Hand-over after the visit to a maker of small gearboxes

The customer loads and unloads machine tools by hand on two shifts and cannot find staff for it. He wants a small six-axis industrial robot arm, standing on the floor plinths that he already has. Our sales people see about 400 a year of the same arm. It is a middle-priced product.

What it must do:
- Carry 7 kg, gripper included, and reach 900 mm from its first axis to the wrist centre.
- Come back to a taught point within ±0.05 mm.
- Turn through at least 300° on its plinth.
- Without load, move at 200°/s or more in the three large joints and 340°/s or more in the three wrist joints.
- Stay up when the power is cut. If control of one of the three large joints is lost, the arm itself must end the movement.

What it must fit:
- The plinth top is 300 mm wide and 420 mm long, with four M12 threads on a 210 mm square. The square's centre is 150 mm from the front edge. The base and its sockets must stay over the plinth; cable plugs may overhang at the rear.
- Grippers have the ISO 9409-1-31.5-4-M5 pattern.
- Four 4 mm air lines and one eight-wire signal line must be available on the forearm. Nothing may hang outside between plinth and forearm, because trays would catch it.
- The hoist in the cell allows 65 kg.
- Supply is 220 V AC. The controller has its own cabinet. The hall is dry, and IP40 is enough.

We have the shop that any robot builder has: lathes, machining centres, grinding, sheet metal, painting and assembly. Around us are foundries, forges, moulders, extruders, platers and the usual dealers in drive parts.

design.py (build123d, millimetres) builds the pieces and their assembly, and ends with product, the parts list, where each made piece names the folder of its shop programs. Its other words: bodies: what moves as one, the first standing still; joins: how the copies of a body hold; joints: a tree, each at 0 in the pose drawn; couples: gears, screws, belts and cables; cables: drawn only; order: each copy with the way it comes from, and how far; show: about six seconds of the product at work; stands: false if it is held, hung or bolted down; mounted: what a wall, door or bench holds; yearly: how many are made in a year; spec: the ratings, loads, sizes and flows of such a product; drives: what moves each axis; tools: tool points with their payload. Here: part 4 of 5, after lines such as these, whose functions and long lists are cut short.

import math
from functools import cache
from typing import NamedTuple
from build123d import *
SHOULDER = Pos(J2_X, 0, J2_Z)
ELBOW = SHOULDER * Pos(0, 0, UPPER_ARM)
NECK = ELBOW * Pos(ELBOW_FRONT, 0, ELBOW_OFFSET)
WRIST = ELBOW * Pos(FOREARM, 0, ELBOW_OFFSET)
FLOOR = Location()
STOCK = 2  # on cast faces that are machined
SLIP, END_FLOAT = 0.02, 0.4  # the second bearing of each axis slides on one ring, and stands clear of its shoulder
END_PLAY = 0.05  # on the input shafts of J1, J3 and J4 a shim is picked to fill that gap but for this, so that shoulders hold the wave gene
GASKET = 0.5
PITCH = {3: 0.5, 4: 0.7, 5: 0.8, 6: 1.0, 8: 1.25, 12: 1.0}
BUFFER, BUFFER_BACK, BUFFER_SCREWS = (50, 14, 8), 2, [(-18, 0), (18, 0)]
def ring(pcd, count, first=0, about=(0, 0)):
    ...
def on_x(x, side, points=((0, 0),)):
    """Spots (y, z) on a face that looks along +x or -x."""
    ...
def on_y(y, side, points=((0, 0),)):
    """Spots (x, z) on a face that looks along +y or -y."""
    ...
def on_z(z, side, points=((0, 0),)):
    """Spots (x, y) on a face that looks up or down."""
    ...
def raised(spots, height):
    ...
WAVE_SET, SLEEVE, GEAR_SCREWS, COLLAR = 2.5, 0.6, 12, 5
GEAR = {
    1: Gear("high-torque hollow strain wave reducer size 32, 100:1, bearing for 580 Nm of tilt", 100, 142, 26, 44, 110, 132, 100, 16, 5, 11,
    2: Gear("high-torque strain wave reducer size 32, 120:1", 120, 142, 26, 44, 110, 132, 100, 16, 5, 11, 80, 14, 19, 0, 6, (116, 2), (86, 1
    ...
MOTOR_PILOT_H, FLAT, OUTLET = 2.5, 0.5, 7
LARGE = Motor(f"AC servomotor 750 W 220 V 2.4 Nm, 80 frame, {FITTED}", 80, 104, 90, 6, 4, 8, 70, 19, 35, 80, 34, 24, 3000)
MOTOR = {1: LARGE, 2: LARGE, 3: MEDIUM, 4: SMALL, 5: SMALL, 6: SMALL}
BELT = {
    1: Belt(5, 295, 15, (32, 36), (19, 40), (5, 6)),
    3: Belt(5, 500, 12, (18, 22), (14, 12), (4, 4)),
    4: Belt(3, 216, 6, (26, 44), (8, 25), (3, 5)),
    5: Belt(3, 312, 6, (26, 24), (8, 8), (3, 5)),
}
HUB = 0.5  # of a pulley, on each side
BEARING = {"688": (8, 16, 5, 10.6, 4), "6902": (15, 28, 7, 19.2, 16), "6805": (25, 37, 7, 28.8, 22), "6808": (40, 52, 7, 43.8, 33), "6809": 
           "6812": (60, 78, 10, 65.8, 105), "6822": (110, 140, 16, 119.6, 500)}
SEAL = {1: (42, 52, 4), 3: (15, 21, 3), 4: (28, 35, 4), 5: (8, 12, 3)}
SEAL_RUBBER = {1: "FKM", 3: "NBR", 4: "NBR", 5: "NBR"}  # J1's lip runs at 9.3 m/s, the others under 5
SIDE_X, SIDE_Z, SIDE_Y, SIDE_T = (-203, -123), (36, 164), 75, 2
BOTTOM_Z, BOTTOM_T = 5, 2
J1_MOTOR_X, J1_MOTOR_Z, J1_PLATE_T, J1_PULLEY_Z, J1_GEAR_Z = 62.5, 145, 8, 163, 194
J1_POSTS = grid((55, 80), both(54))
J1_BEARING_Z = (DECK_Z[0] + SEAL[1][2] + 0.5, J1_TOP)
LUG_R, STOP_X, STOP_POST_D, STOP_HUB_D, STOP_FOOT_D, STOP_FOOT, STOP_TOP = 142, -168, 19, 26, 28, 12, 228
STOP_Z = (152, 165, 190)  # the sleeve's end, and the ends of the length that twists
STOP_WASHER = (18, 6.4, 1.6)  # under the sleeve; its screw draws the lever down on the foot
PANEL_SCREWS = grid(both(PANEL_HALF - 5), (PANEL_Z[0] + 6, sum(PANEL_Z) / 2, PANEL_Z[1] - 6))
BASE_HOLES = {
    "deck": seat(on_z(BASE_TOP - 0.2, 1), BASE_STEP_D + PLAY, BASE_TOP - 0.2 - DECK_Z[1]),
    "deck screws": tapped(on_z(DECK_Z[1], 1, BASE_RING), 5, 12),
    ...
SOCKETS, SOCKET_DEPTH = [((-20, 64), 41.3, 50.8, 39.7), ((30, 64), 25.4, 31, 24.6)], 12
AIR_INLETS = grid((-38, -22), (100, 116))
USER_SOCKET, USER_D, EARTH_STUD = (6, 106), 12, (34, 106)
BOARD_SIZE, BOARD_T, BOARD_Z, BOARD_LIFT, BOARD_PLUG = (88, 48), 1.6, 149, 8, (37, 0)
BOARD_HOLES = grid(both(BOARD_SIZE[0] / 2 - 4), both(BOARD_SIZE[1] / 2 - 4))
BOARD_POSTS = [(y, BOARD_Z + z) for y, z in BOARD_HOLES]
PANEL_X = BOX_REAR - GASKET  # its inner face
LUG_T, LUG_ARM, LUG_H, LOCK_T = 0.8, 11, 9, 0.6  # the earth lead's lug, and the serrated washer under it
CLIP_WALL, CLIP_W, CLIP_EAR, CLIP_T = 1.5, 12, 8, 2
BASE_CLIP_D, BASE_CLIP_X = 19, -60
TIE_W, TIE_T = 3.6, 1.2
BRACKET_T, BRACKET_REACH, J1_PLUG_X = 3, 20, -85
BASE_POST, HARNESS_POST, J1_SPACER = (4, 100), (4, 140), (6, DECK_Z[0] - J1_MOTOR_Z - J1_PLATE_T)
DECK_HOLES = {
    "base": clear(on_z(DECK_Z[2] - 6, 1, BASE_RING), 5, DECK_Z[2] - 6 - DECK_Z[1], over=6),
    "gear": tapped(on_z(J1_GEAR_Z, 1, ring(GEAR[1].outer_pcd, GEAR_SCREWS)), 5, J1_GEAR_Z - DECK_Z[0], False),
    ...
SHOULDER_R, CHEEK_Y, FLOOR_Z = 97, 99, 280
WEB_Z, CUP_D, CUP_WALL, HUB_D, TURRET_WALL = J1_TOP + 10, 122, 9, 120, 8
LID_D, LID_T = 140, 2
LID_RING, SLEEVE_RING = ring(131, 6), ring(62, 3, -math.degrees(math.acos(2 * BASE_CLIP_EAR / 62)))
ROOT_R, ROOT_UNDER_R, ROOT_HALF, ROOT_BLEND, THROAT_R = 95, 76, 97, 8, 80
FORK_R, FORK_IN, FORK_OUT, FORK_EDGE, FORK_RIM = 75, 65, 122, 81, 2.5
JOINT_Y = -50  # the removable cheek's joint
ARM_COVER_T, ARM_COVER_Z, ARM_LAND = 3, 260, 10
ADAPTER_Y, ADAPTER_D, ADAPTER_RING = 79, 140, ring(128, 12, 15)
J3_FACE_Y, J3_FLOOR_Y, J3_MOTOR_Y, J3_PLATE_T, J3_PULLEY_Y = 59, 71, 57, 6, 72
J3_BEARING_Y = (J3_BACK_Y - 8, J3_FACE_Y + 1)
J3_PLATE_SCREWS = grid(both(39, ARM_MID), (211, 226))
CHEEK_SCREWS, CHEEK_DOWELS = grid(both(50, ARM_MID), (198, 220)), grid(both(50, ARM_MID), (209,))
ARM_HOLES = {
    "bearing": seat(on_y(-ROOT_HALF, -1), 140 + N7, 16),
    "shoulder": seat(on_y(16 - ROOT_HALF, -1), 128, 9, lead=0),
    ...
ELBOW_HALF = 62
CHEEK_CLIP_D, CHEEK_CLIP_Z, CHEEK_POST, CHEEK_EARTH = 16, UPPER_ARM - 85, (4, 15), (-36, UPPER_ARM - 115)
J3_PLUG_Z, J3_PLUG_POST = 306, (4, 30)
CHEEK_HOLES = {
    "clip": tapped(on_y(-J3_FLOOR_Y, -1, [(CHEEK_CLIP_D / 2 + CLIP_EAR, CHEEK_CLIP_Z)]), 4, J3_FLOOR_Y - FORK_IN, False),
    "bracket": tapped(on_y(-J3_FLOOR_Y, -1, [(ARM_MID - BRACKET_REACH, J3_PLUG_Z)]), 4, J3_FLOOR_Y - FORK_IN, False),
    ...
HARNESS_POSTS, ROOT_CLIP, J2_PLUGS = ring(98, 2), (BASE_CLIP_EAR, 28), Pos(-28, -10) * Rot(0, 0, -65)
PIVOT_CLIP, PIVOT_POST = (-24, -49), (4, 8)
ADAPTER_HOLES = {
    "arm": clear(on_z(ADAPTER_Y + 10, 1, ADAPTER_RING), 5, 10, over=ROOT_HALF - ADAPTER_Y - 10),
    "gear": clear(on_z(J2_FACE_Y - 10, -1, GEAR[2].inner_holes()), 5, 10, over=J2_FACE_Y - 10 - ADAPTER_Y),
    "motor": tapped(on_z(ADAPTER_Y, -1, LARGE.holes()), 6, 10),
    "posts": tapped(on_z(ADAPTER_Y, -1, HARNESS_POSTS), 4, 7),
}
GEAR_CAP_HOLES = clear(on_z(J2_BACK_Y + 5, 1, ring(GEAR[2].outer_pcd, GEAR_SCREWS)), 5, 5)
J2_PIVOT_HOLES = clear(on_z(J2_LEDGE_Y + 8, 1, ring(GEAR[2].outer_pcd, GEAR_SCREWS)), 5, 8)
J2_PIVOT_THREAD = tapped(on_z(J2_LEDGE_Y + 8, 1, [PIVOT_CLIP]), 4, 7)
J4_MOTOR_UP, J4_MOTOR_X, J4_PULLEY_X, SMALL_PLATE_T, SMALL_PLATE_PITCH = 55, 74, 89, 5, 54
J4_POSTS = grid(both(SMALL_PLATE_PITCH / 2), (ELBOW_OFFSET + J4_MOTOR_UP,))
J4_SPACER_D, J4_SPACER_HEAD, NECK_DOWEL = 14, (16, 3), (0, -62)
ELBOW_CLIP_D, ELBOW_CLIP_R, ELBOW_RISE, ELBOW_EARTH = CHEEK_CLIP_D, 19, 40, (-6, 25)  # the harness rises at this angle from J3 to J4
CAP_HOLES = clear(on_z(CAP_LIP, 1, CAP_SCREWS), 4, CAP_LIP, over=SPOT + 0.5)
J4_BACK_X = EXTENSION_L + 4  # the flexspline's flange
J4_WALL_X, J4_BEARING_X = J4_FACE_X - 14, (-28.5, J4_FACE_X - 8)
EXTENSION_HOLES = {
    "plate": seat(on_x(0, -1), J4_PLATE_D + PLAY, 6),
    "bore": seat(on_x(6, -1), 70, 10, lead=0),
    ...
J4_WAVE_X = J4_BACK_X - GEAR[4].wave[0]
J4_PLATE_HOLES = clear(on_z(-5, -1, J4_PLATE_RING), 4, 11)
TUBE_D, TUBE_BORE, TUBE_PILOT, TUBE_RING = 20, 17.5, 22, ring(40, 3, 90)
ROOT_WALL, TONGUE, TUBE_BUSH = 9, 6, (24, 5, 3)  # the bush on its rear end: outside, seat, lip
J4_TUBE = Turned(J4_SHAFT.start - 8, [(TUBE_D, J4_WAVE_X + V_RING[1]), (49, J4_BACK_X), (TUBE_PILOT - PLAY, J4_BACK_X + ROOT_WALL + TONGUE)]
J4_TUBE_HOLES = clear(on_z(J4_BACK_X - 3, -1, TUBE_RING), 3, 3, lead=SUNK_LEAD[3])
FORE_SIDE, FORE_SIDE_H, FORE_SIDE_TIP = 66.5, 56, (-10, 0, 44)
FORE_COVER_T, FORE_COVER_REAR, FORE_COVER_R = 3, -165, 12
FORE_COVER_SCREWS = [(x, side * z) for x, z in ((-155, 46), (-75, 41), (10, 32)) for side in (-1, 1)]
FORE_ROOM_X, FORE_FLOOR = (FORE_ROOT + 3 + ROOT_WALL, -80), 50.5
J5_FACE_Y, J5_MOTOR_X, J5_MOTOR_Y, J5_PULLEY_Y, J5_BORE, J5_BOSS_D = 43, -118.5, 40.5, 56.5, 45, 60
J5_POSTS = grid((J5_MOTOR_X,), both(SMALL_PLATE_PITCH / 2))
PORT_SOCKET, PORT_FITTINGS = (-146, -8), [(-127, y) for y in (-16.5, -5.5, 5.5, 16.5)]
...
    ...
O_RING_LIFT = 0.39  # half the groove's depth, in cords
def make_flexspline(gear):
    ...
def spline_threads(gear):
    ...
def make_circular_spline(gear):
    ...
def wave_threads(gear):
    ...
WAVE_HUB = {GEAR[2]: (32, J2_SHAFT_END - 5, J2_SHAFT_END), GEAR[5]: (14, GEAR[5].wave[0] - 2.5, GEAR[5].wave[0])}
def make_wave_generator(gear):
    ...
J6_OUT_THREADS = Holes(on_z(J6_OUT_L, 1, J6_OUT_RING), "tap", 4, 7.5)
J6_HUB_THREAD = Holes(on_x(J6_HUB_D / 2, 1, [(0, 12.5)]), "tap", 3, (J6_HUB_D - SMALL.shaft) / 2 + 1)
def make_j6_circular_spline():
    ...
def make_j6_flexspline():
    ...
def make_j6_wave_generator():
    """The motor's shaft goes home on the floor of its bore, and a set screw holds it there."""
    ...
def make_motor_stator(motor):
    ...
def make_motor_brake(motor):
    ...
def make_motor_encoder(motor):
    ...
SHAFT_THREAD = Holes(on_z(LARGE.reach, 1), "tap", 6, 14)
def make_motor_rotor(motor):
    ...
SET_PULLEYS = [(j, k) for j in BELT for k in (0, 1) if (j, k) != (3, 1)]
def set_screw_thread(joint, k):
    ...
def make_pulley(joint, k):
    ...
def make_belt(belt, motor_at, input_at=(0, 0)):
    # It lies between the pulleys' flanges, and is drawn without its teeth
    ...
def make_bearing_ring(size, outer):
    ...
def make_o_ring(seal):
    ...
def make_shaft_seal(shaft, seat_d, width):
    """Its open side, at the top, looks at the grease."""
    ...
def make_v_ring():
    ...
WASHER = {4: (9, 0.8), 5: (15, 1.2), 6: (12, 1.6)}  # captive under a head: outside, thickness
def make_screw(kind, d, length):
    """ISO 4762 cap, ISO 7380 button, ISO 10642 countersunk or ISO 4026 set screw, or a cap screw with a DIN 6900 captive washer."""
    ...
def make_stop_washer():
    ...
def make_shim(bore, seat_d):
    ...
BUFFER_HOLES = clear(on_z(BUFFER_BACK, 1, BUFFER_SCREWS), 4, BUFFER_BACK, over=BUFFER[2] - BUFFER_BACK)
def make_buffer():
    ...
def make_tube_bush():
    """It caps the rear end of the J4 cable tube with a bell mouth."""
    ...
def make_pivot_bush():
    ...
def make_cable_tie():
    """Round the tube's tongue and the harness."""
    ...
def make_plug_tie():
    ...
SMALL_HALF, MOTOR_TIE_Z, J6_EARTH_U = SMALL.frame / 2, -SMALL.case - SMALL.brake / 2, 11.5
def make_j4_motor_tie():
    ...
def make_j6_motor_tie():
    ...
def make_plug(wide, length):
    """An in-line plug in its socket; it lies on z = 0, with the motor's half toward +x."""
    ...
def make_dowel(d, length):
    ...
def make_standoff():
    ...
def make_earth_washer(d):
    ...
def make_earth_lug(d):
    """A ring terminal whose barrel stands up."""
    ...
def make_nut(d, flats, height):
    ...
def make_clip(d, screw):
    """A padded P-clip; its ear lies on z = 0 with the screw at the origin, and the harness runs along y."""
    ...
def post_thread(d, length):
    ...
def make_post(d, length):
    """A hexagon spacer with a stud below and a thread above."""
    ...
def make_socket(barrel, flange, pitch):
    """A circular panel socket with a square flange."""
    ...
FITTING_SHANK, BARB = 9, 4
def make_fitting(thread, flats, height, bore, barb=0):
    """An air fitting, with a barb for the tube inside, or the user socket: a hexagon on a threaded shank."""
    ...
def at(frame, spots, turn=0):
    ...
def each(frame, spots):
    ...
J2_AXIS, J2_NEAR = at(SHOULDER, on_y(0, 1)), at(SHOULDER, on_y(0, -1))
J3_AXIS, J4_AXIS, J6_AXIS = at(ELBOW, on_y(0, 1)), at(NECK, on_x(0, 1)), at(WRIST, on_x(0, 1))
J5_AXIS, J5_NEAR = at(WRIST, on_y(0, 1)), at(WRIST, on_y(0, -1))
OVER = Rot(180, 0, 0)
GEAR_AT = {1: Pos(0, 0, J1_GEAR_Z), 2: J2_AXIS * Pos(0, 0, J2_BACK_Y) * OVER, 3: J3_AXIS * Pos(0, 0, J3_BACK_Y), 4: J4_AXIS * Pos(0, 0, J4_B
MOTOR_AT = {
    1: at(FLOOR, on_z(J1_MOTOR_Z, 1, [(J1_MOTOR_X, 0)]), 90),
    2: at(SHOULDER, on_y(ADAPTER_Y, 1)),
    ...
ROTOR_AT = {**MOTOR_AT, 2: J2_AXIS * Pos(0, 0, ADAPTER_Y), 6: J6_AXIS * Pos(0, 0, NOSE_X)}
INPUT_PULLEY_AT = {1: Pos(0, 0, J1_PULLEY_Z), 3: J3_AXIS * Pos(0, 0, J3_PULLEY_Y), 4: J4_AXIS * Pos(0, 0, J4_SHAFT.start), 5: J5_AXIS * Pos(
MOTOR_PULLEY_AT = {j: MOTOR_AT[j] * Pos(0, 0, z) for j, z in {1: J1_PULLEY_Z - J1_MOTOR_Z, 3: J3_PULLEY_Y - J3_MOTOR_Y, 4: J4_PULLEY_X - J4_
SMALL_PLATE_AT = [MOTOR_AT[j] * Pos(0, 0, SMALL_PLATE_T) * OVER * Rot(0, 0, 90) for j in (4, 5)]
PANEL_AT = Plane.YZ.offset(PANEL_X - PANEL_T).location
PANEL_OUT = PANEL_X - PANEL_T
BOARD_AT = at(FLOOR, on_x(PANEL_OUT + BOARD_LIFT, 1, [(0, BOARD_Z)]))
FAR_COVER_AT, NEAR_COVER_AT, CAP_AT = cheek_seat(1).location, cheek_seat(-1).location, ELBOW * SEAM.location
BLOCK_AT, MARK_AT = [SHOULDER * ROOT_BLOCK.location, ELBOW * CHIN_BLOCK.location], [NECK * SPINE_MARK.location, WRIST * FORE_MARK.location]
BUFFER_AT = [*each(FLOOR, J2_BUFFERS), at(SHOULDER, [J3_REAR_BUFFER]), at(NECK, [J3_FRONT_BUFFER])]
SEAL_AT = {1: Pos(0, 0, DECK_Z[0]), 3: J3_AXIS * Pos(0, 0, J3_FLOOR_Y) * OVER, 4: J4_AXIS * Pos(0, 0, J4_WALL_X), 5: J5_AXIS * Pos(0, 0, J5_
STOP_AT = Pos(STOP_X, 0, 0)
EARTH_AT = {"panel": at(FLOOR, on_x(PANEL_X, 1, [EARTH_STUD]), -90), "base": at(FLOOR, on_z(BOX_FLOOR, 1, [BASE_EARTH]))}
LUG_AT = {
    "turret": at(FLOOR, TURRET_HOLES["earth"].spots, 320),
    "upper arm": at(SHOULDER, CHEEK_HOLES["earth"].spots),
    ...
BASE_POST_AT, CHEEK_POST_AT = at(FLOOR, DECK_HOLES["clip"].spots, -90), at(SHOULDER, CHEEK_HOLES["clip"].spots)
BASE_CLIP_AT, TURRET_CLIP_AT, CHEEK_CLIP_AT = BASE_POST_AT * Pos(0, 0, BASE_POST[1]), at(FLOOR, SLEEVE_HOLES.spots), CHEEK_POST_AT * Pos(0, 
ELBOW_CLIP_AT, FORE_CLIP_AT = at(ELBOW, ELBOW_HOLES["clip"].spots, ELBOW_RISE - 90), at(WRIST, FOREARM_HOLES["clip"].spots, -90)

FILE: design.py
HARNESS_POST_AT = each(FLOOR, DECK_HOLES["bracket"].spots) + each(J2_AXIS, ADAPTER_HOLES["posts"].spots)
J3_PLUG_POST_AT, PIVOT_POST_AT = at(SHOULDER, CHEEK_HOLES["bracket"].spots, 90), at(J2_NEAR, J2_PIVOT_THREAD.spots)
BRACKET_AT = [HARNESS_POST_AT[0] * Pos(0, 0, HARNESS_POST[1]), J3_PLUG_POST_AT * Pos(0, 0, J3_PLUG_POST[1])]
HARNESS_PLATE_AT, FORE_BRACKET_AT = J2_NEAR * Pos(0, 0, HARNESS_POST[1] - ADAPTER_Y), J5_NEAR * Pos(0, 0, FORE_FLOOR + STOCK)
PIVOT_CLIP_AT, ROOT_CLIP_AT = PIVOT_POST_AT * Pos(0, 0, PIVOT_POST[1]), HARNESS_PLATE_AT * Pos(*ROOT_CLIP, BRACKET_T)
J4_TIE_AT, J6_TIE_AT = MOTOR_AT[4] * Pos(0, 0, MOTOR_TIE_Z) * Rot(0, 0, 90), MOTOR_AT[6] * Pos(0, 0, MOTOR_TIE_Z)
# Each motor's plugs lie just behind a cover: their link, and their seat, with x toward the motor's own leads
PLUGS_AT = {
    1: ("base", BRACKET_AT[0] * Pos(0, -BRACKET_REACH, BRACKET_T)),
    2: ("upper arm", HARNESS_PLATE_AT * Pos(0, 0, BRACKET_T) * J2_PLUGS),
    3: ("upper arm", BRACKET_AT[1] * Pos(0, -BRACKET_REACH, BRACKET_T) * Rot(0, 0, 180)),
    4: ("elbow", J4_TIE_AT * Plane((0, SMALL_HALF, 0), x_dir=(0, 0, -1), z_dir=(0, 1, 0)).location),
    **{j: ("forearm", FORE_BRACKET_AT * Pos(0, 0, BRACKET_T) * pair) for j, pair in zip((5, 6), FORE_PLUGS)},
}
PLUG_AT = [{j: place * Pos(0, across, 0) for j, (_, place) in PLUGS_AT.items()} for *_, across in PLUGS]
PLUG_BRACKETS = {1: "Plug bracket-1", 2: "J2 harness plate-1", 3: "Plug bracket-2", 5: "Forearm plug bracket-1", 6: "Forearm plug bracket-1"}
FORE_OUT = FORE_SIDE + GASKET + FORE_COVER_T
# Bearings, all with rubber seals on both sides: size, place, the bodies of the outer and the inner ring, and the pieces that these sit in and on
BEARINGS = {
    "J1 lower bearing": ("6809", Pos(0, 0, J1_BEARING_Z[0]), "base", "J1 input", "J1 plate", "J1 shaft"),
    "J1 upper bearing": ("6808", Pos(0, 0, J1_BEARING_Z[1]), "turret", "J1 input", "Turret", "J1 shaft"),
    "J2 support bearing": ("6822", J2_NEAR * Pos(0, 0, ROOT_HALF - 16), "upper arm", "turret", "Upper arm", "J2 pivot"),
    "J3 elbow bearing": ("6902", J3_AXIS * Pos(0, 0, J3_BEARING_Y[0]), "elbow", "J3 input", "Elbow housing", "J3 shaft"),
    "J3 cheek bearing": ("6902", J3_AXIS * Pos(0, 0, J3_BEARING_Y[1]), "upper arm", "J3 input", "Upper arm", "J3 shaft"),
    "J3 support bearing": ("6812", J3_AXIS * Pos(0, 0, -ELBOW_HALF), "elbow", "upper arm", "Elbow housing", "Fork cheek"),
    "J4 rear bearing": ("6805", J4_AXIS * Pos(0, 0, J4_BEARING_X[0]), "elbow", "J4 input", "J4 bearing plate", "J4 shaft"),
    "J4 front bearing": ("6805", J4_AXIS * Pos(0, 0, J4_BEARING_X[1]), "elbow", "J4 input", "Extension", "J4 shaft"),
    "J5 gear bearing": ("688", J5_AXIS * Pos(0, 0, J5_BEARING_Y[0]), "forearm", "J5 input", "J5 bush", "J5 shaft"),
    "J5 pulley bearing": ("688", J5_AXIS * Pos(0, 0, J5_BEARING_Y[1]), "forearm", "J5 input", "J5 bush", "J5 shaft"),
    "J5 support bearing": ("6805", J5_NEAR * Pos(0, 0, J5_PIVOT.start), "wrist", "forearm", "Wrist body", "J5 pivot"),
}

# The shims lie on the shoulders behind the sliding outer rings: bearing, the shim's bore, and its place along the bearing. Each is picked by a depth gauge, and stuck in with grease
SHIM_T = END_FLOAT - END_PLAY
SHIMS = {1: ("J1 upper bearing", 47, 7 + END_PLAY), 3: ("J3 cheek bearing", 23, 7 + END_PLAY), 4: ("J4 front bearing", 32, -END_FLOAT)}


class Screws(NamedTuple):
    body: str
    d: int
    length: int
    places: list
    kind: str = "ISO4762"
    finish: str = "blackened steel"


ORANGE, BLACK = "#ffa014 paint", "#1c1c1e paint"
BUTTON, SUNK, CAPTIVE = "ISO7380", "ISO10642", "DIN6900"


def gear_screws(joint, body, length, over=0, points=None):
    gear = GEAR[joint]
    return Screws(body, gear.screw, length, each(GEAR_AT[joint], on_z(gear.ring + over, 1, points or ring(gear.outer_pcd, GEAR_SCREWS))))


def motor_screws(joint, body, length):
    motor = MOTOR[joint]
    return Screws(body, motor.screw, length, each(MOTOR_AT[joint], on_z(-motor.flange, -1, motor.holes())))


def set_screw(joint, k):
    belt, frame = BELT[joint], (MOTOR_PULLEY_AT, INPUT_PULLEY_AT)[k][joint]
    d, length = belt.set_screws
    return Screws(f"J{joint} {('rotor', 'input')[k]}", d, length, each(frame, on_x(belt.bores[k] / 2 - FLAT + length, 1, [(0, belt.wide / 2)])), "ISO4026")


GEAR_AT[5] *= Rot(0, 0, 15)
J5_WAVE_AT = GEAR_AT[5] * Rot(0, 0, -15)
SCREWS = {
    "Bottom screw": Screws("base", 4, 8, each(FLOOR, raised(BASE_HOLES["bottom screws"].spots, BOTTOM_T)), BUTTON),
    "Near box screw": Screws("base", 3, 8, each(FLOOR, raised(BASE_HOLES["near"].spots, GASKET + SIDE_T)), BUTTON),
    "Far box screw": Screws("base", 3, 8, each(FLOOR, raised(BASE_HOLES["far"].spots, GASKET + SIDE_T)), BUTTON),
    "Panel screw": Screws("base", 4, 10, each(FLOOR, on_x(PANEL_OUT, -1, PANEL_SCREWS)), BUTTON),
    "Socket screw": Screws("base", 3, 6, each(FLOOR, on_x(PANEL_OUT - 3, -1, SOCKET_SCREWS)), BUTTON),
    "Earth screw": Screws("base", 5, 12, each(FLOOR, on_x(PANEL_OUT, -1, [EARTH_STUD])), finish="zinc steel"),
    "Base earth screw": Screws("base", 5, 16, each(FLOOR, BASE_HOLES["earth"].spots), finish="zinc steel"),
    "Board screw": Screws("base", 3, 6, each(BOARD_AT, on_z(BOARD_T, 1, BOARD_HOLES))),
    "Stop screw": Screws("base", 8, 16, each(STOP_AT, STOP_HOLES.spots)),
    "Stop lever screw": Screws("base", 6, 8, each(STOP_AT, on_z(STOP_Z[0] - STOP_WASHER[2], -1))),
    "J1 deck screw": Screws("base", 5, 20, each(FLOOR, DECK_HOLES["base"].spots)),
    "J1 flexspline screw": gear_screws(1, "base", 35),
    "J1 spline screw": Screws("turret", 5, 20, each(FLOOR, on_z(WEB_Z, 1, GEAR[1].inner_holes()))),
    "J1 wave screw": Screws("J1 input", 3, 12, each(GEAR_AT[1], raised(wave_threads(GEAR[1]).spots, COLLAR))),
    "J1 motor screw": motor_screws(1, "base", 16),
    "J1 plate screw": Screws("base", 6, 20, each(FLOOR, on_z(J1_MOTOR_Z, -1, J1_POSTS)), CAPTIVE),
    "Base clip screw": Screws("base", 4, 8, [BASE_CLIP_AT * Pos(0, 0, CLIP_T)]),
    "Base bracket screw": Screws("base", 4, 8, [BRACKET_AT[0] * Pos(0, 0, BRACKET_T)]),
    "Sleeve screw": Screws("turret", 3, 8, each(FLOOR, SLEEVE_HOLES.spots[1:])),
    "Turret clip screw": Screws("turret", 3, 10, [TURRET_CLIP_AT * Pos(0, 0, CLIP_T)]),
    "Lid screw": Screws("turret", 3, 8, each(FLOOR, on_z(FLOOR_Z + GASKET, 1, LID_RING)), BUTTON),
    "Rear sill screw": Screws("turret", 4, 8, each(BUFFER_AT[0], BUFFER_HOLES.spots), BUTTON),
    "Front sill screw": Screws("turret", 4, 8, each(BUFFER_AT[1], BUFFER_HOLES.spots), BUTTON, ORANGE),
    "Arm buffer screw": Screws("upper arm", 4, 8, each(BUFFER_AT[2], BUFFER_HOLES.spots), BUTTON),
    "Extension buffer screw": Screws("elbow", 4, 8, each(BUFFER_AT[3], BUFFER_HOLES.spots), BUTTON),
    "Near shoulder screw": Screws("turret", 4, 10, each(NEAR_COVER_AT, cover_holes(-1).spots)),
    "Far shoulder screw": Screws("turret", 4, 10, each(FAR_COVER_AT, cover_holes(1).spots)),
    "J2 adapter screw": Screws("upper arm", 5, 20, each(J2_AXIS, ADAPTER_HOLES["arm"].spots)),
    "J2 spline screw": Screws("upper arm", 5, 20, each(J2_AXIS, ADAPTER_HOLES["gear"].spots)),
    "J2 flexspline screw": Screws("turret", 5, 40, each(J2_AXIS, GEAR_CAP_HOLES.spots)),
    "J2 wave screw": Screws("J2 rotor", 6, 16, each(GEAR_AT[2], on_z(WAVE_HUB[GEAR[2]][1], -1))),
    "J2 motor screw": motor_screws(2, "upper arm", 16),
    "J2 pivot screw": Screws("turret", 5, 20, each(J2_NEAR, J2_PIVOT_HOLES.spots)),
    "Pivot clip screw": Screws("turret", 4, 6, [PIVOT_CLIP_AT * Pos(0, 0, CLIP_T)]),
    "Harness plate screw": Screws("upper arm", 4, 8, each(HARNESS_PLATE_AT, on_z(BRACKET_T, 1, HARNESS_POSTS))),
    "Root clip screw": Screws("upper arm", 4, 6, [ROOT_CLIP_AT * Pos(0, 0, CLIP_T)]),
    "Root block screw": Screws("upper arm", 4, 20, each(BLOCK_AT[0], BLOCK_HOLES.spots)),
    "Cheek screw": Screws("upper arm", 5, 20, each(SHOULDER, CHEEK_HOLES["joint"].spots)),
    "Cheek clip screw": Screws("upper arm", 4, 8, [CHEEK_CLIP_AT * Pos(0, 0, CLIP_T)]),
    "Cheek bracket screw": Screws("upper arm", 4, 8, [BRACKET_AT[1] * Pos(0, 0, BRACKET_T)]),
    "Arm cover screw": Screws("upper arm", 3, 8, each(SHOULDER, raised(CHEEK_HOLES["cover"].spots, ARM_COVER_T)), BUTTON),
    "Belt cover screw": Screws("upper arm", 3, 8, each(SHOULDER, raised(ARM_HOLES["cover"].spots, ARM_COVER_T)), BUTTON),
    "Belt flap screw": Screws("upper arm", 3, 8, each(SHOULDER, raised(ARM_HOLES["slant"].spots, ARM_COVER_T)), BUTTON),
    "J3 flexspline screw": gear_screws(3, "elbow", 30),
    "J3 spline screw": Screws("upper arm", 4, 16, each(SHOULDER, ARM_HOLES["gear"].spots)),
    "J3 wave screw": Screws("J3 input", 3, 12, each(GEAR_AT[3], raised(wave_threads(GEAR[3]).spots, COLLAR))),
    "J3 pulley screw": Screws("J3 input", 5, 12, each(J3_AXIS, raised(J3_SHAFT_THREAD.spots, HUB)), CAPTIVE),
    "J3 motor screw": motor_screws(3, "upper arm", 12),
    "J3 plate screw": Screws("upper arm", 6, 16, each(SHOULDER, on_y(J3_MOTOR_Y + J3_PLATE_T, 1, J3_PLATE_SCREWS)), CAPTIVE),
    "Chin block screw": Screws("elbow", 4, 20, each(BLOCK_AT[1], BLOCK_HOLES.spots)),
    "Elbow clip screw": Screws("elbow", 4, 6, [ELBOW_CLIP_AT * Pos(0, 0, CLIP_T)]),
    "Cap screw": Screws("elbow", 4, 12, each(CAP_AT, CAP_HOLES.spots)),
    "Extension screw": Screws("elbow", 5, 20, each(NECK, EXTENSION_HOLES["elbow"].spots), finish=ORANGE),
    "Extension mark screw": Screws("elbow", 3, 12, each(MARK_AT[0], MARK_HOLES.spots), finish=ORANGE),
    "J4 flexspline screw": gear_screws(4, "forearm", 20),
    "J4 spline screw": Screws("elbow", 3, 20, each(NECK, on_x(J4_WALL_X, -1, GEAR[4].inner_holes()))),
    "J4 bearing screw": Screws("elbow", 4, 20, each(J4_AXIS, J4_PLATE_HOLES.spots)),
    "J4 motor screw": motor_screws(4, "elbow", 10),
    "J4 plate screw": Screws("elbow", 4, 12, each(ELBOW, on_x(J4_MOTOR_X, -1, J4_POSTS)), CAPTIVE),
    "Cable tube screw": Screws("forearm", 3, 8, each(J4_AXIS, J4_TUBE_HOLES.spots), SUNK),
    "Port screw": Screws("forearm", 4, 16, each(WRIST, PORT_HOLES[0].spots), finish=ORANGE),
    "Forearm mark screw": Screws("forearm", 3, 10, each(MARK_AT[1], MARK_HOLES.spots), finish=ORANGE),
    "Near forearm screw": Screws("forearm", 3, 8, each(WRIST, on_y(-FORE_OUT, -1, FORE_COVER_SCREWS)), SUNK, ORANGE),
    "Far forearm screw": Screws("forearm", 3, 8, each(WRIST, on_y(FORE_OUT, 1, FORE_COVER_SCREWS)), SUNK, ORANGE),
    "J5 flexspline screw": Screws("wrist", 3, 20, each(WRIST, raised(WRIST_HOLES["gear screws"].spots, GEAR[5].ring))),
    "J5 spline screw": Screws("forearm", 3, 16, each(J5_AXIS, J5_BUSH_HOLES.spots)),
    "J5 pivot screw": Screws("forearm", 3, 8, each(J5_NEAR, J5_PIVOT_HOLES.spots)),
    "J5 wave screw": Screws("J5 input", 3, 8, each(GEAR_AT[5], on_z(WAVE_HUB[GEAR[5]][1], -1))),
    "Forearm clip screw": Screws("forearm", 3, 8, [FORE_CLIP_AT * Pos(0, 0, CLIP_T)]),
    "Forearm bracket screw": Screws("forearm", 3, 8, each(FORE_BRACKET_AT, on_z(BRACKET_T, 1, FORE_BRACKET_SCREWS))),
    "J5 motor screw": motor_screws(5, "forearm", 10),
    "J5 plate screw": Screws("forearm", 4, 12, each(WRIST, on_y(J5_MOTOR_Y + SMALL_PLATE_T, 1, J5_POSTS)), CAPTIVE),
    "Nose screw": Screws("wrist", 4, 16, each(WRIST, NOSE_HOLES["wrist"].spots), finish=ORANGE),
    "J6 spline screw": Screws("wrist", 4, 30, each(GEAR_AT[6], on_z(J6_RING_L, 1, J6_RING))),
    "J6 motor screw": motor_screws(6, "wrist", 12),
    "Hub screw": Screws("flange", 4, 10, each(J6_AXIS, HUB_HOLES["gear"].spots), SUNK),
    "Flange screw": Screws("flange", 3, 6, each(J6_AXIS, FLANGE_HOLES["hub"].spots), SUNK),
    "J6 wave set screw": Screws("J6 rotor", 3, 4, each(GEAR_AT[6], raised(J6_HUB_THREAD.spots, -FLAT)), "ISO4026"),
    **{f"J{j} {('motor', 'input')[k]} set screw": set_screw(j, k) for j, k in SET_PULLEYS},
    **{f"{link.capitalize()} earth screw": Screws(link, 4, 6, [place * Pos(0, 0, LOCK_T + LUG_T)], finish="zinc steel") for link, place in LUG_AT.items()},
}


def screws(name):
    s = SCREWS[name]
    return [place * make_screw(s.kind, s.d, s.length) for place in s.places]


def bearing(name, outer):
    return BEARINGS[name][1] * make_bearing_ring(BEARINGS[name][0], outer)


def shim(joint):
    name, bore, z = SHIMS[joint]
    size, place, *_ = BEARINGS[name]
    return place * Pos(0, 0, z) * make_shim(bore, BEARING[size][1])


def belt(joint):
    motor = (INPUT_PULLEY_AT[joint].inverse() * MOTOR_PULLEY_AT[joint]).position
    return INPUT_PULLEY_AT[joint] * make_belt(BELT[joint], (motor.X, motor.Y))


AIR_FITTINGS_AT = each(FLOOR, on_x(PANEL_OUT, -1, AIR_INLETS)) + each(WRIST, on_z(PORT_TOP, 1, PORT_FITTINGS))
USER_SOCKETS_AT = each(FLOOR, on_x(PANEL_OUT, -1, [USER_SOCKET])) + each(WRIST, on_z(PORT_TOP, 1, [PORT_SOCKET]))

if __name__ == "__main__":
    side_plate, side_gasket, fore_cover, fore_gasket = make_box_side_plate(), make_box_side_gasket(), make_forearm_cover(), make_forearm_gasket()
    block, zero_mark, small_plate, j1_spacer, j4_spacer = make_reference_block(), make_zero_mark(), make_small_motor_plate(), make_post(*J1_SPACER), make_j4_spacer()
    buffer, link_washer, link_lug, stud_washer, stud_lug = make_buffer(), make_earth_washer(4), make_earth_lug(4), make_earth_washer(5), make_earth_lug(5)
    motor_plug, encoder_plug, plug_tie, plug_bracket, harness_post = make_plug(*PLUGS[0][:2]), make_plug(*PLUGS[1][:2]), make_plug_tie(), make_plug_bracket(), make_post(*HARNESS_POST)
    standoff, air_fitting, user_socket = make_standoff(), make_fitting(5, 9, 16, 4, BARB), make_fitting(USER_D, 17, 16, 11)
    assembly = Compound(children=[
        make_base(),  # Base-1
        Pos(0, 0, BOTTOM_Z - BOTTOM_T) * make_bottom_cover(),  # Bottom cover-1
        *[Plane.XZ.offset(y).location * side_gasket for y in (SIDE_Y, -SIDE_Y - GASKET)],  # Box side gasket
        *[Plane.XZ.offset(y).location * side_plate for y in (SIDE_Y + GASKET, -SIDE_Y - GASKET - SIDE_T)],  # Box side plate
        Plane.YZ.offset(PANEL_X).location * make_panel_gasket(),  # Panel gasket-1
        PANEL_AT * make_connector_panel(),  # Connector panel-1
        at(FLOOR, on_x(PANEL_OUT, -1, SOCKETS[0][:1])) * make_socket(*SOCKETS[0][1:]),  # Power socket-1
        at(FLOOR, on_x(PANEL_OUT, -1, SOCKETS[1][:1])) * make_socket(*SOCKETS[1][1:]),  # Encoder socket-1
        *[place * make_nut(5, 8, 2.5) for place in each(FLOOR, on_x(PANEL_X, 1, AIR_INLETS))],  # Fitting nut
        at(FLOOR, on_x(PANEL_X, 1, [USER_SOCKET])) * make_nut(USER_D, 18, 6),  # User socket nut-1
        *[place * link_washer for place in LUG_AT.values()],  # Link lock washer
        *[place * Pos(0, 0, LOCK_T) * link_lug for place in LUG_AT.values()],  # Link earth lug
        *[place * motor_plug for place in PLUG_AT[0].values()],  # Motor plug
        *[place * encoder_plug for place in PLUG_AT[1].values()],  # Encoder plug
        *[PLUGS_AT[j][1] * Plane.YZ.location * plug_tie for j in PLUG_BRACKETS],  # Plug tie
        J4_TIE_AT * make_j4_motor_tie(),  # J4 motor tie-1
        J6_TIE_AT * make_j6_motor_tie(),  # J6 motor tie-1
        *[place * plug_bracket for place in BRACKET_AT],  # Plug bracket
        HARNESS_PLATE_AT * make_j2_harness_plate(),  # J2 harness plate-1
        FORE_BRACKET_AT * make_forearm_plug_bracket(),  # Forearm plug bracket-1
        *[place * harness_post for place in HARNESS_POST_AT],  # Harness post
        J3_PLUG_POST_AT * make_post(*J3_PLUG_POST),  # J3 plug post-1
        *[place * air_fitting for place in AIR_FITTINGS_AT],  # Air fitting
        *[place * user_socket for place in USER_SOCKETS_AT],  # User socket
        *[place * standoff for place in each(FLOOR, on_x(PANEL_OUT, 1, BOARD_POSTS))],  # Standoff
        BOARD_AT * make_battery_board(),  # Battery board-1
        *[place * stud_washer for place in EARTH_AT.values()],  # Earth lock washer
        *[place * Pos(0, 0, LOCK_T) * stud_lug for place in EARTH_AT.values()],  # Earth lug
        *[place * Pos(0, 0, LOCK_T + LUG_T) * make_nut(5, 8, 4.7) for place in EARTH_AT.values()],  # Earth nut
        BASE_POST_AT * make_post(*BASE_POST),  # Base clip post-1
        BASE_CLIP_AT * make_clip(BASE_CLIP_D, 4),  # Base clip-1
        TURRET_CLIP_AT * make_clip(BASE_CLIP_D, 3),  # Turret clip-1
        PIVOT_POST_AT * make_post(*PIVOT_POST),  # Pivot clip post-1
        PIVOT_CLIP_AT * make_clip(BASE_CLIP_D, 4),  # Pivot clip-1
        ROOT_CLIP_AT * make_clip(BASE_CLIP_D, 4),  # Root clip-1
        CHEEK_POST_AT * make_post(*CHEEK_POST),  # Cheek clip post-1
        CHEEK_CLIP_AT * make_clip(CHEEK_CLIP_D, 4),  # Cheek clip-1
        ELBOW_CLIP_AT * make_clip(ELBOW_CLIP_D, 4),  # Elbow clip-1
        FORE_CLIP_AT * make_clip(FORE_CLIP_D, 3),  # Forearm clip-1
        *[place * buffer for place in BUFFER_AT],  # Buffer
        STOP_AT * make_j1_stop(),  # J1 stop-1
        STOP_AT * make_stop_lever(),  # Stop lever-1
        at(STOP_AT, on_z(STOP_Z[0], -1)) * make_stop_washer(),  # Stop washer-1
        make_j1_plate(),  # J1 plate-1
        make_j1_shaft(),  # J1 shaft-1
        Pos(0, 0, J1_MOTOR_Z + J1_PLATE_T) * OVER * make_j1_motor_plate(),  # J1 motor plate-1
        *[place * j1_spacer for place in each(FLOOR, DECK_HOLES["posts"].spots)],  # J1 spacer
        make_turret(),  # Turret-1
        make_j1_sleeve(),  # J1 sleeve-1
        Pos(0, 0, FLOOR_Z - LID_T + GASKET) * make_turret_lid(),  # Turret lid-1
        Pos(0, 0, FLOOR_Z - LID_T) * make_lid_gasket(),  # Lid gasket-1
        Pos(LUG_R, 0, 0) * make_stop_pin(),  # Stop pin-1
        NEAR_COVER_AT * make_shoulder_cover_near(),  # Shoulder cover near-1
        FAR_COVER_AT * make_shoulder_cover_far(),  # Shoulder cover far-1
        J2_AXIS * make_j2_gear_cap(),  # J2 gear cap-1
        J2_NEAR * make_j2_pivot(),  # J2 pivot-1
        SHOULDER * make_upper_arm(),  # Upper arm-1
        J2_AXIS * make_j2_motor_adapter(),  # J2 motor adapter-1
        SHOULDER * make_fork_cheek(),  # Fork cheek-1

        *[place * make_dowel(5, 12) for place in each(SHOULDER, on_y(JOINT_Y + 6.5, -1, CHEEK_DOWELS))],  # Cheek dowel
        SHOULDER * Plane.XZ.offset(FORK_OUT).location * make_arm_cover(),  # Arm cover-1
        SHOULDER * make_belt_cover(),  # Belt cover-1
        SHOULDER * Plane.XZ.offset(-J3_MOTOR_Y - J3_PLATE_T).location * make_j3_motor_plate(),  # J3 motor plate-1
        J3_AXIS * make_j3_shaft(),  # J3 shaft-1
        *[place * block for place in BLOCK_AT],  # Reference block
        ELBOW * make_elbow_housing(),  # Elbow housing-1
        CAP_AT * make_elbow_cap(),  # Elbow cap-1
        NECK * make_extension(),  # Extension-1
        at(NECK, on_x(-6.5, 1, [NECK_DOWEL])) * make_dowel(8, 14),  # Neck dowel-1
        *[place * zero_mark for place in MARK_AT],  # Zero mark
        J4_AXIS * make_j4_shaft(),  # J4 shaft-1
        J4_AXIS * make_j4_bearing_plate(),  # J4 bearing plate-1
        *[place * j4_spacer for place in each(ELBOW, on_x(0, 1, J4_POSTS))],  # J4 spacer
        *[place * small_plate for place in SMALL_PLATE_AT],  # Small motor plate
        WRIST * make_forearm(),  # Forearm-1
        J4_AXIS * make_j4_cable_tube(),  # J4 cable tube-1
        J4_AXIS * Pos(0, 0, J4_TUBE.start) * make_tube_bush(),  # J4 tube bush-1
        J4_AXIS * Pos(0, 0, J4_BACK_X + ROOT_WALL + 1) * make_cable_tie(),  # Cable tie-1
        J4_AXIS * Pos(0, 0, J4_WAVE_X) * make_v_ring(),  # J4 V-ring-1
        WRIST * make_port_plate(),  # Port plate-1
        *[at(WRIST, on_y(side * FORE_SIDE, side)) * fore_gasket for side in (-1, 1)],  # Forearm gasket
        *[at(WRIST, on_y(side * (FORE_SIDE + GASKET), side)) * fore_cover for side in (-1, 1)],  # Forearm cover
        J5_AXIS * make_j5_bush(),  # J5 bush-1
        J5_AXIS * make_j5_shaft(),  # J5 shaft-1
        J5_NEAR * make_j5_pivot(),  # J5 pivot-1
        J5_NEAR * make_pivot_bush(),  # J5 pivot bush-1
        WRIST * make_wrist_body(),  # Wrist body-1
        WRIST * make_j6_adapter(),  # J6 adapter-1
        *[place * make_dowel(3, 8) for place in each(WRIST, on_x(NOSE_X - 4.5, 1, NOSE_DOWELS))],  # Nose dowel
        *[place * make_dowel(3, 6) for place in each(J6_AXIS, on_z(HUB_RIM - 3.2, 1, FLANGE_DOWELS))],  # Flange dowel
        J6_AXIS * make_flange_hub(),  # Flange hub-1
        J6_AXIS * make_tool_flange(),  # Tool flange-1
        GEAR_AT[1] * make_flexspline(GEAR[1]),  # J1 flexspline-1
        GEAR_AT[1] * make_circular_spline(GEAR[1]),  # J1 circular spline-1
        GEAR_AT[1] * make_wave_generator(GEAR[1]),  # J1 wave generator-1
        GEAR_AT[1] * Pos(0, 0, O_RING_LIFT * GEAR[1].seal[1]) * make_o_ring(GEAR[1].seal),  # J1 O-ring-1
        GEAR_AT[1] * Pos(0, 0, GEAR[1].length - O_RING_LIFT * GEAR[1].face_seal[1]) * make_o_ring(GEAR[1].face_seal),  # J1 face O-ring-1
        MOTOR_AT[1] * make_motor_stator(MOTOR[1]),  # J1 motor stator-1
        MOTOR_AT[1] * make_motor_brake(MOTOR[1]),  # J1 motor brake-1
        MOTOR_AT[1] * make_motor_encoder(MOTOR[1]),  # J1 motor encoder-1
        ROTOR_AT[1] * make_motor_rotor(MOTOR[1]),  # J1 motor rotor-1
        MOTOR_PULLEY_AT[1] * make_pulley(1, 0),  # J1 motor pulley-1
        INPUT_PULLEY_AT[1] * make_pulley(1, 1),  # J1 input pulley-1
        belt(1),  # J1 belt-1
        SEAL_AT[1] * make_shaft_seal(*SEAL[1]),  # J1 shaft seal-1
        GEAR_AT[2] * make_flexspline(GEAR[2]),  # J2 flexspline-1
        GEAR_AT[2] * make_circular_spline(GEAR[2]),  # J2 circular spline-1
        GEAR_AT[2] * make_wave_generator(GEAR[2]),  # J2 wave generator-1
        GEAR_AT[2] * Pos(0, 0, O_RING_LIFT * GEAR[2].seal[1]) * make_o_ring(GEAR[2].seal),  # J2 O-ring-1
        GEAR_AT[2] * Pos(0, 0, GEAR[2].length - O_RING_LIFT * GEAR[2].face_seal[1]) * make_o_ring(GEAR[2].face_seal),  # J2 face O-ring-1
        MOTOR_AT[2] * make_motor_stator(MOTOR[2]),  # J2 motor stator-1
        MOTOR_AT[2] * make_motor_brake(MOTOR[2]),  # J2 motor brake-1
        MOTOR_AT[2] * make_motor_encoder(MOTOR[2]),  # J2 motor encoder-1
        ROTOR_AT[2] * make_motor_rotor(MOTOR[2]),  # J2 motor rotor-1
        GEAR_AT[3] * make_flexspline(GEAR[3]),  # J3 flexspline-1
        GEAR_AT[3] * make_circular_spline(GEAR[3]),  # J3 circular spline-1
        GEAR_AT[3] * make_wave_generator(GEAR[3]),  # J3 wave generator-1
        GEAR_AT[3] * Pos(0, 0, O_RING_LIFT * GEAR[3].seal[1]) * make_o_ring(GEAR[3].seal),  # J3 O-ring-1
        GEAR_AT[3] * Pos(0, 0, GEAR[3].length - O_RING_LIFT * GEAR[3].face_seal[1]) * make_o_ring(GEAR[3].face_seal),  # J3 face O-ring-1
        MOTOR_AT[3] * make_motor_stator(MOTOR[3]),  # J3 motor stator-1
        MOTOR_AT[3] * make_motor_brake(MOTOR[3]),  # J3 motor brake-1
        MOTOR_AT[3] * make_motor_encoder(MOTOR[3]),  # J3 motor encoder-1
        ROTOR_AT[3] * make_motor_rotor(MOTOR[3]),  # J3 motor rotor-1
        MOTOR_PULLEY_AT[3] * make_pulley(3, 0),  # J3 motor pulley-1
        INPUT_PULLEY_AT[3] * make_pulley(3, 1),  # J3 input pulley-1
        belt(3),  # J3 belt-1
        SEAL_AT[3] * make_shaft_seal(*SEAL[3]),  # J3 shaft seal-1
        GEAR_AT[4] * make_flexspline(GEAR[4]),  # J4 flexspline-1
        GEAR_AT[4] * make_circular_spline(GEAR[4]),  # J4 circular spline-1
        GEAR_AT[4] * make_wave_generator(GEAR[4]),  # J4 wave generator-1
        GEAR_AT[4] * Pos(0, 0, O_RING_LIFT * GEAR[4].seal[1]) * make_o_ring(GEAR[4].seal),  # J4 O-ring-1
        GEAR_AT[4] * Pos(0, 0, GEAR[4].length - O_RING_LIFT * GEAR[4].face_seal[1]) * make_o_ring(GEAR[4].face_seal),  # J4 face O-ring-1
        MOTOR_AT[4] * make_motor_stator(MOTOR[4]),  # J4 motor stator-1
        MOTOR_AT[4] * make_motor_brake(MOTOR[4]),  # J4 motor brake-1
        MOTOR_AT[4] * make_motor_encoder(MOTOR[4]),  # J4 motor encoder-1
        ROTOR_AT[4] * make_motor_rotor(MOTOR[4]),  # J4 motor rotor-1
        MOTOR_PULLEY_AT[4] * make_pulley(4, 0),  # J4 motor pulley-1
        INPUT_PULLEY_AT[4] * make_pulley(4, 1),  # J4 input pulley-1
        belt(4),  # J4 belt-1
        SEAL_AT[4] * make_shaft_seal(*SEAL[4]),  # J4 shaft seal-1
        GEAR_AT[5] * make_flexspline(GEAR[5]),  # J5 flexspline-1
        GEAR_AT[5] * make_circular_spline(GEAR[5]),  # J5 circular spline-1
        J5_WAVE_AT * make_wave_generator(GEAR[5]),  # J5 wave generator-1
        GEAR_AT[5] * Pos(0, 0, O_RING_LIFT * GEAR[5].seal[1]) * make_o_ring(GEAR[5].seal),  # J5 O-ring-1
        GEAR_AT[5] * Pos(0, 0, GEAR[5].length - O_RING_LIFT * GEAR[5].face_seal[1]) * make_o_ring(GEAR[5].face_seal),  # J5 face O-ring-1
        MOTOR_AT[5] * make_motor_stator(MOTOR[5]),  # J5 motor stator-1
        MOTOR_AT[5] * make_motor_brake(MOTOR[5]),  # J5 motor brake-1
        MOTOR_AT[5] * make_motor_encoder(MOTOR[5]),  # J5 motor encoder-1
        ROTOR_AT[5] * make_motor_rotor(MOTOR[5]),  # J5 motor rotor-1
        MOTOR_PULLEY_AT[5] * make_pulley(5, 0),  # J5 motor pulley-1
        INPUT_PULLEY_AT[5] * make_pulley(5, 1),  # J5 input pulley-1
        belt(5),  # J5 belt-1
        SEAL_AT[5] * make_shaft_seal(*SEAL[5]),  # J5 shaft seal-1
        GEAR_AT[6] * make_j6_flexspline(),  # J6 flexspline-1
        GEAR_AT[6] * make_j6_circular_spline(),  # J6 circular spline-1
        GEAR_AT[6] * make_j6_wave_generator(),  # J6 wave generator-1
        MOTOR_AT[6] * make_motor_stator(MOTOR[6]),  # J6 motor stator-1
        MOTOR_AT[6] * make_motor_brake(MOTOR[6]),  # J6 motor brake-1
        MOTOR_AT[6] * make_motor_encoder(MOTOR[6]),  # J6 motor encoder-1
        ROTOR_AT[6] * make_motor_rotor(MOTOR[6]),  # J6 motor rotor-1
        shim(1),  # J1 shim-1
        shim(3),  # J3 shim-1
        shim(4),  # J4 shim-1
        bearing("J1 lower bearing", True),  # J1 lower bearing outer-1
        bearing("J1 lower bearing", False),  # J1 lower bearing inner-1
        bearing("J1 upper bearing", True),  # J1 upper bearing outer-1
        bearing("J1 upper bearing", False),  # J1 upper bearing inner-1
        bearing("J2 support bearing", True),  # J2 support bearing outer-1
        bearing("J2 support bearing", False),  # J2 support bearing inner-1
        bearing("J3 elbow bearing", True),  # J3 elbow bearing outer-1
        bearing("J3 elbow bearing", False),  # J3 elbow bearing inner-1
        bearing("J3 cheek bearing", True),  # J3 cheek bearing outer-1
        bearing("J3 cheek bearing", False),  # J3 cheek bearing inner-1
        bearing("J3 support bearing", True),  # J3 support bearing outer-1
        bearing("J3 support bearing", False),  # J3 support bearing inner-1
        bearing("J4 rear bearing", True),  # J4 rear bearing outer-1
        bearing("J4 rear bearing", False),  # J4 rear bearing inner-1
        bearing("J4 front bearing", True),  # J4 front bearing outer-1
        bearing("J4 front bearing", False),  # J4 front bearing inner-1
        bearing("J5 gear bearing", True),  # J5 gear bearing outer-1
        bearing("J5 gear bearing", False),  # J5 gear bearing inner-1
        bearing("J5 pulley bearing", True),  # J5 pulley bearing outer-1
        bearing("J5 pulley bearing", False),  # J5 pulley bearing inner-1
        bearing("J5 support bearing", True),  # J5 support bearing outer-1
        bearing("J5 support bearing", False),  # J5 support bearing inner-1
        *screws("Bottom screw"),  # Bottom screw
        *screws("Near box screw"),  # Near box screw
        *screws("Far box screw"),  # Far box screw
        *screws("Panel screw"),  # Panel screw
        *screws("Socket screw"),  # Socket screw
        *screws("Earth screw"),  # Earth screw
        *screws("Base earth screw"),  # Base earth screw
        *screws("Board screw"),  # Board screw
        *screws("Stop screw"),  # Stop screw
        *screws("Stop lever screw"),  # Stop lever screw
        *screws("J1 deck screw"),  # J1 deck screw
        *screws("J1 flexspline screw"),  # J1 flexspline screw
        *screws("J1 spline screw"),  # J1 spline screw
        *screws("J1 wave screw"),  # J1 wave screw
        *screws("J1 motor screw"),  # J1 motor screw
        *screws("J1 plate screw"),  # J1 plate screw
        *screws("Base clip screw"),  # Base clip screw
        *screws("Base bracket screw"),  # Base bracket screw
        *screws("Sleeve screw"),  # Sleeve screw
        *screws("Turret clip screw"),  # Turret clip screw
        *screws("Turret earth screw"),  # Turret earth screw
        *screws("Upper arm earth screw"),  # Upper arm earth screw
        *screws("Elbow earth screw"),  # Elbow earth screw
        *screws("Forearm earth screw"),  # Forearm earth screw
        *screws("Wrist earth screw"),  # Wrist earth screw
        *screws("Lid screw"),  # Lid screw
        *screws("Rear sill screw"),  # Rear sill screw
        *screws("Front sill screw"),  # Front sill screw
        *screws("Arm buffer screw"),  # Arm buffer screw
        *screws("Extension buffer screw"),  # Extension buffer screw
        *screws("Near shoulder screw"),  # Near shoulder screw
        *screws("Far shoulder screw"),  # Far shoulder screw
        *screws("J2 adapter screw"),  # J2 adapter screw
        *screws("J2 spline screw"),  # J2 spline screw
        *screws("J2 flexspline screw"),  # J2 flexspline screw
        *screws("J2 wave screw"),  # J2 wave screw
        *screws("J2 motor screw"),  # J2 motor screw
        *screws("J2 pivot screw"),  # J2 pivot screw
        *screws("Pivot clip screw"),  # Pivot clip screw
        *screws("Harness plate screw"),  # Harness plate screw
        *screws("Root clip screw"),  # Root clip screw
        *screws("Root block screw"),  # Root block screw
        *screws("Cheek screw"),  # Cheek screw
        *screws("Cheek clip screw"),  # Cheek clip screw
        *screws("Cheek bracket screw"),  # Cheek bracket screw
        *screws("Arm cover screw"),  # Arm cover screw
        *screws("Belt cover screw"),  # Belt cover screw
        *screws("Belt flap screw"),  # Belt flap screw
        *screws("J3 flexspline screw"),  # J3 flexspline screw
        *screws("J3 spline screw"),  # J3 spline screw
        *screws("J3 wave screw"),  # J3 wave screw
        *screws("J3 motor screw"),  # J3 motor screw
        *screws("J3 plate screw"),  # J3 plate screw
        *screws("Chin block screw"),  # Chin block screw
        *screws("Cap screw"),  # Cap screw
        *screws("Extension screw"),  # Extension screw
        *screws("Extension mark screw"),  # Extension mark screw
        *screws("J4 flexspline screw"),  # J4 flexspline screw
        *screws("J4 spline screw"),  # J4 spline screw
        *screws("Elbow clip screw"),  # Elbow clip screw
        *screws("J4 bearing screw"),  # J4 bearing screw
        *screws("J4 motor screw"),  # J4 motor screw
        *screws("J4 plate screw"),  # J4 plate screw
        *screws("Cable tube screw"),  # Cable tube screw
        *screws("Port screw"),  # Port screw
        *screws("Forearm mark screw"),  # Forearm mark screw
        *screws("Near forearm screw"),  # Near forearm screw
        *screws("Far forearm screw"),  # Far forearm screw
        *screws("J5 flexspline screw"),  # J5 flexspline screw
        *screws("J5 spline screw"),  # J5 spline screw
        *screws("J5 pivot screw"),  # J5 pivot screw
        *screws("J5 wave screw"),  # J5 wave screw
        *screws("Forearm clip screw"),  # Forearm clip screw
        *screws("Forearm bracket screw"),  # Forearm bracket screw
        *screws("J5 motor screw"),  # J5 motor screw
        *screws("J5 plate screw"),  # J5 plate screw
        *screws("Nose screw"),  # Nose screw
        *screws("J6 spline screw"),  # J6 spline screw
        *screws("J6 motor screw"),  # J6 motor screw
        *screws("J6 wave set screw"),  # J6 wave set screw
        *screws("Hub screw"),  # Hub screw
        *screws("Flange screw"),  # Flange screw
        *screws("J1 motor set screw"),  # J1 motor set screw
        *screws("J1 input set screw"),  # J1 input set screw
        *screws("J3 motor set screw"),  # J3 motor set screw
        *screws("J3 pulley screw"),  # J3 pulley screw
        *screws("J4 motor set screw"),  # J4 motor set screw
        *screws("J4 input set screw"),  # J4 input set screw
        *screws("J5 motor set screw"),  # J5 motor set screw
        *screws("J5 input set screw"),  # J5 input set screw
    ])


# ---------------------------------------------------------------- the product
def one(*names):
    return [name if name[-1].isdigit() and "-" in name[-3:] else f"{name}-1" for name in names]


def all_of(name, count=None):
    count = count or len(SCREWS[name].places)
    return [f"{name}-{k + 1}" for k in range(count)]


def xyz(vector):
    return [round(v, 3) for v in vector]


def axis_of(place):
    return xyz(place.z_axis.direction)


def made(material, finish, *names):
    return {name: {"folder": name.lower().replace(" ", "_"), "material": material, "finish": finish} for name in names}


def threads(holes):
    return [{"male": False, "d": holes.d, "pitch": PITCH[holes.d], "from": xyz(s.origin), "to": xyz(s.offset(-holes.depth).origin)} for s in holes.spots]


def bought(name, finish, grams, material="steel", **more):
    return {"bought": name, "finish": finish, "material": material, "grams": round(grams, 1), **more}


def shank(d, length=FITTING_SHANK):
    return [{"male": True, "d": d, "pitch": PITCH[d], "from": [0, 0, 0], "to": [0, 0, -length]}]


def clip(d, screw):
    return bought(f"padded P-clip {d} mm for M{screw}", "black plastic", d / 3, "nylon PA66")


def post(d, length):
    return bought(f"hexagon spacer M{d}x{length}, male and female", "zinc steel", length * d**2 / 56, threads=shank(d, 1.5 * d) + threads(post_thread(d, length)))


def screw(s):
    if s.kind != CAPTIVE:
        return {"bought": f"{s.kind} M{s.d}x{s.length}", "finish": s.finish}
    across, under = WASHER[s.d]
    return bought(f"socket cap screw M{s.d}x{s.length} with captive washer {across}, DIN 6900", s.finish, make_screw(s.kind, s.d, s.length).volume / 130, threads=shank(s.d, s.length - under))


# The foundry heat-treats the castings to T6 before they are machined
CAST, BAR, SHEET, STEEL = "aluminium A356", "aluminium 6061-T6", "aluminium 5052-H32", "steel C45"
pieces = {
    **made(CAST, BLACK, "Base"),
    **made(CAST, ORANGE, "Turret", "Shoulder cover near", "Shoulder cover far", "Upper arm", "Fork cheek", "Elbow housing", "Elbow cap", "Extension", "Forearm", "Wrist body"),
    **made(BAR, BLACK, "J1 plate"),
    **made(BAR, ORANGE, "Reference block", "Zero mark", "Port plate", "J6 adapter"),
    **made(BAR, "aluminium", "J2 motor adapter", "J2 gear cap", "J4 bearing plate", "J4 spacer", "J5 bush", "J4 cable tube"),
    **made(SHEET, ORANGE, "Arm cover", "Belt cover", "Forearm cover", "Turret lid"),
    **made("steel DC01", BLACK, "Box side plate", "Connector panel", "Bottom cover"),
    **made("mild steel S235", "zinc steel", "J1 motor plate", "J3 motor plate", "Small motor plate"),
    **made(STEEL, "blackened steel", "J1 shaft", "J3 shaft", "J4 shaft", "J5 shaft", "J2 pivot", "J5 pivot", "J1 stop", "Flange hub", "Tool flange"),
    **made("mild steel S235", "blackened steel", "Stop lever"),
    **made(SHEET, "aluminium", "Plug bracket", "Forearm plug bracket"),
    **made("galvanised steel DX51D", "zinc steel", "J2 harness plate"),
    **made(STEEL, ORANGE, "Stop pin"),
    **made("acetal (POM)", "white plastic", "J1 sleeve"),
    **made("rubber NBR", "black rubber", "Box side gasket", "Panel gasket", "Lid gasket", "Forearm gasket"),
    **made("FR4", "green", "Battery board"),
    "Power socket": bought("circular panel socket MS3102 28-21, 37 poles, 500 V 13 A, keyed: motors, brakes and earth", "aluminium", 95, "aluminium"),
    "Encoder socket": bought("circular panel socket MS3112 16-26, 26 poles, 7.5 A, keyed: encoders", "aluminium", 28, "aluminium"),
    "User socket": bought("M12 panel socket, 8 poles, 24 V 2 A, whose wired 10 mm insert snaps in from behind", "brass", 20, "brass", threads=shank(USER_D)),
    "Air fitting": bought("bulkhead air fitting M5 for 4 mm tube, push-in and barb, 7 bar", "brass", 6, "brass", threads=shank(5)),
    "Earth lock washer": bought("serrated lock washer DIN 6798 A 5.3", "zinc steel", 0.2),
    "Earth lug": bought("crimp ring lug M5 for one or two wires of 1.5 mm2, bent 90 degrees", "brass", 1.3, "brass"),
    "Stop washer": bought("wide washer ISO 7093 M6", "zinc steel", 2.8),
    "Earth nut": {"bought": "ISO4032 M5"},
    "Link lock washer": bought("serrated lock washer DIN 6798 A 4.3", "zinc steel", 0.15),
    "Link earth lug": bought("crimp ring lug M4 for two wires of 1.5 mm2, bent 90 degrees", "brass", 1.2, "brass"),
    "Fitting nut": {"bought": "ISO4035 M5"},
    "User socket nut": {"bought": "ISO4035 M12x1"},
    "Base clip": clip(BASE_CLIP_D, 4),
    "Turret clip": clip(BASE_CLIP_D, 3),
    "Pivot clip": clip(BASE_CLIP_D, 4),
    "Root clip": clip(BASE_CLIP_D, 4),
    "Cheek clip": clip(CHEEK_CLIP_D, 4),
    "Elbow clip": clip(ELBOW_CLIP_D, 4),
    "Forearm clip": clip(FORE_CLIP_D, 3),
    **{name: bought(f"cable tie {TIE_W} x {length}, heat-stabilised", "black plastic", length / 250, "nylon PA66") for name, length in (("Cable tie", 100), ("Plug tie", 100), ("J4 motor tie", 200), ("J6 motor tie", 200))},
    "J4 tube bush": bought(f"conduit end bush {TUBE_D} mm", "white plastic", 1.3, "nylon PA66"),
    "J5 pivot bush": bought("flanged plastic bush {1} x {0}, flange {2}".format(*PIVOT_BUSH), "white plastic", 1.8, "nylon PA66"),
    "Motor plug": bought("keyed, latching in-line plug and socket, 3 mm pitch, 6 poles 600 V 13 A: motor, earth and brake", "black plastic", 3, "nylon PA66"),
    "Encoder plug": bought("keyed, latching in-line plug and socket, 2 mm pitch, 6 poles 2 A and screen", "white plastic", 2, "nylon PA66"),
    "Buffer": bought("buffer pad {} x {} x {}, polyurethane 90 Shore A on a steel back".format(*BUFFER), "#ffa014 plastic", 6, "TPU"),
    "J4 V-ring": bought("V-ring seal V-22A", "black rubber", 1.5, "rubber NBR"),
    **{f"J{j} shaft seal": bought(f"radial shaft seal {shaft}x{d}x{width} {SEAL_RUBBER[j]}", "black rubber", (d**2 - shaft**2) * width / 2000, f"rubber {SEAL_RUBBER[j]}") for j, (shaft, d, width) in SEAL.items()},
    **{f"J{j} shim": bought(f"shim ring {bore} x {BEARING[BEARINGS[name][0]][1]}, picked from 0.1 to 0.7 thick in steps of 0.05", "steel", bore / 45) for j, (name, bore, _) in SHIMS.items()},
    "Base clip post": post(*BASE_POST),
    "Harness post": post(*HARNESS_POST),
    "Pivot clip post": post(*PIVOT_POST),
    "J3 plug post": post(*J3_PLUG_POST),
    "Cheek clip post": post(*CHEEK_POST),
    "J1 spacer": post(*J1_SPACER),
    "Standoff": {"bought": f"STANDOFF M3x{BOARD_LIFT}"},
    "Cheek dowel": {"bought": "ISO2338 5x12"},
    "Neck dowel": {"bought": "ISO2338 8x14"},
    "Nose dowel": {"bought": "ISO2338 3x8"},
    "Flange dowel": {"bought": "ISO2338 3x6"},
    "J6 circular spline": bought(J6_NAME, "blackened steel", 0.74 * J6_GRAMS),
    "J6 flexspline": bought(J6_NAME, "blackened steel", 0.14 * J6_GRAMS, threads=threads(J6_OUT_THREADS)),
    "J6 wave generator": bought(J6_NAME, "steel", 0.12 * J6_GRAMS, threads=threads(J6_HUB_THREAD)),
    **{name: screw(s) for name, s in SCREWS.items()},
}
for j, gear in GEAR.items():
    pieces[f"J{j} flexspline"] = bought(gear.name, "steel", 0.5 * gear.grams)
    pieces[f"J{j} circular spline"] = bought(gear.name, "blackened steel", 0.35 * gear.grams, threads=threads(spline_threads(gear)))
    pieces[f"J{j} wave generator"] = bought(gear.name, "steel", 0.15 * gear.grams, threads=threads(wave_threads(gear)) if gear.wave_pcd else [])
    for name, (bore, cord) in (("O-ring", gear.seal), ("face O-ring", gear.face_seal)):
        pieces[f"J{j} {name}"] = {"bought": f"ORING {bore}x{cord}", "material": "rubber NBR"}
for j, motor in MOTOR.items():
    pieces[f"J{j} motor stator"] = bought(motor.name, "black paint", 0.56 * motor.grams)
    pieces[f"J{j} motor rotor"] = bought(motor.name, "steel", 0.2 * motor.grams, threads=threads(SHAFT_THREAD) if motor is LARGE else [])
    pieces[f"J{j} motor brake"] = bought(motor.name, "aluminium", 0.2 * motor.grams)
    pieces[f"J{j} motor encoder"] = bought(motor.name, "dark red plastic", 0.04 * motor.grams, "PBT-GF30")
for j, b in BELT.items():
    pieces[f"J{j} belt"] = bought(f"toothed belt GT3 {b.length}-{b.pitch}MGT-{b.width}", "black rubber", b.length * b.width * b.pitch / 1200, "rubber CR")
    for k, end in enumerate(("motor", "input")):
        grams = (b.od(k) ** 2 - b.bores[k] ** 2) * b.wide / 470
        pieces[f"J{j} {end} pulley"] = bought(f"toothed pulley {b.pitch}MGT, {b.teeth[k]} teeth, {('one flange', 'two flanges')[k]}, D-bore {b.bores[k]}", "aluminium", grams, "aluminium", threads=threads(set_screw_thread(j, k)))
for name, (size, *_) in BEARINGS.items():
    bore, od, width, _, grams = BEARING[size]
    for part, share in (("outer", 0.65), ("inner", 0.35)):
        pieces[f"{name} {part}"] = {"bought": f"BEARING {size}"} if bore <= 25 else bought(f"ball bearing {size}-2RS C3 {bore}x{od}x{width}", "steel", share * grams)


def motor_case(j):
    return one(f"J{j} motor stator", f"J{j} motor brake", f"J{j} motor encoder")


def plugs(j):
    return [f"Motor plug-{j}", f"Encoder plug-{j}"]


PLUG_TIE = {4: "J4 motor tie-1", **dict(zip(PLUG_BRACKETS, all_of("Plug tie", len(PLUG_BRACKETS))))}
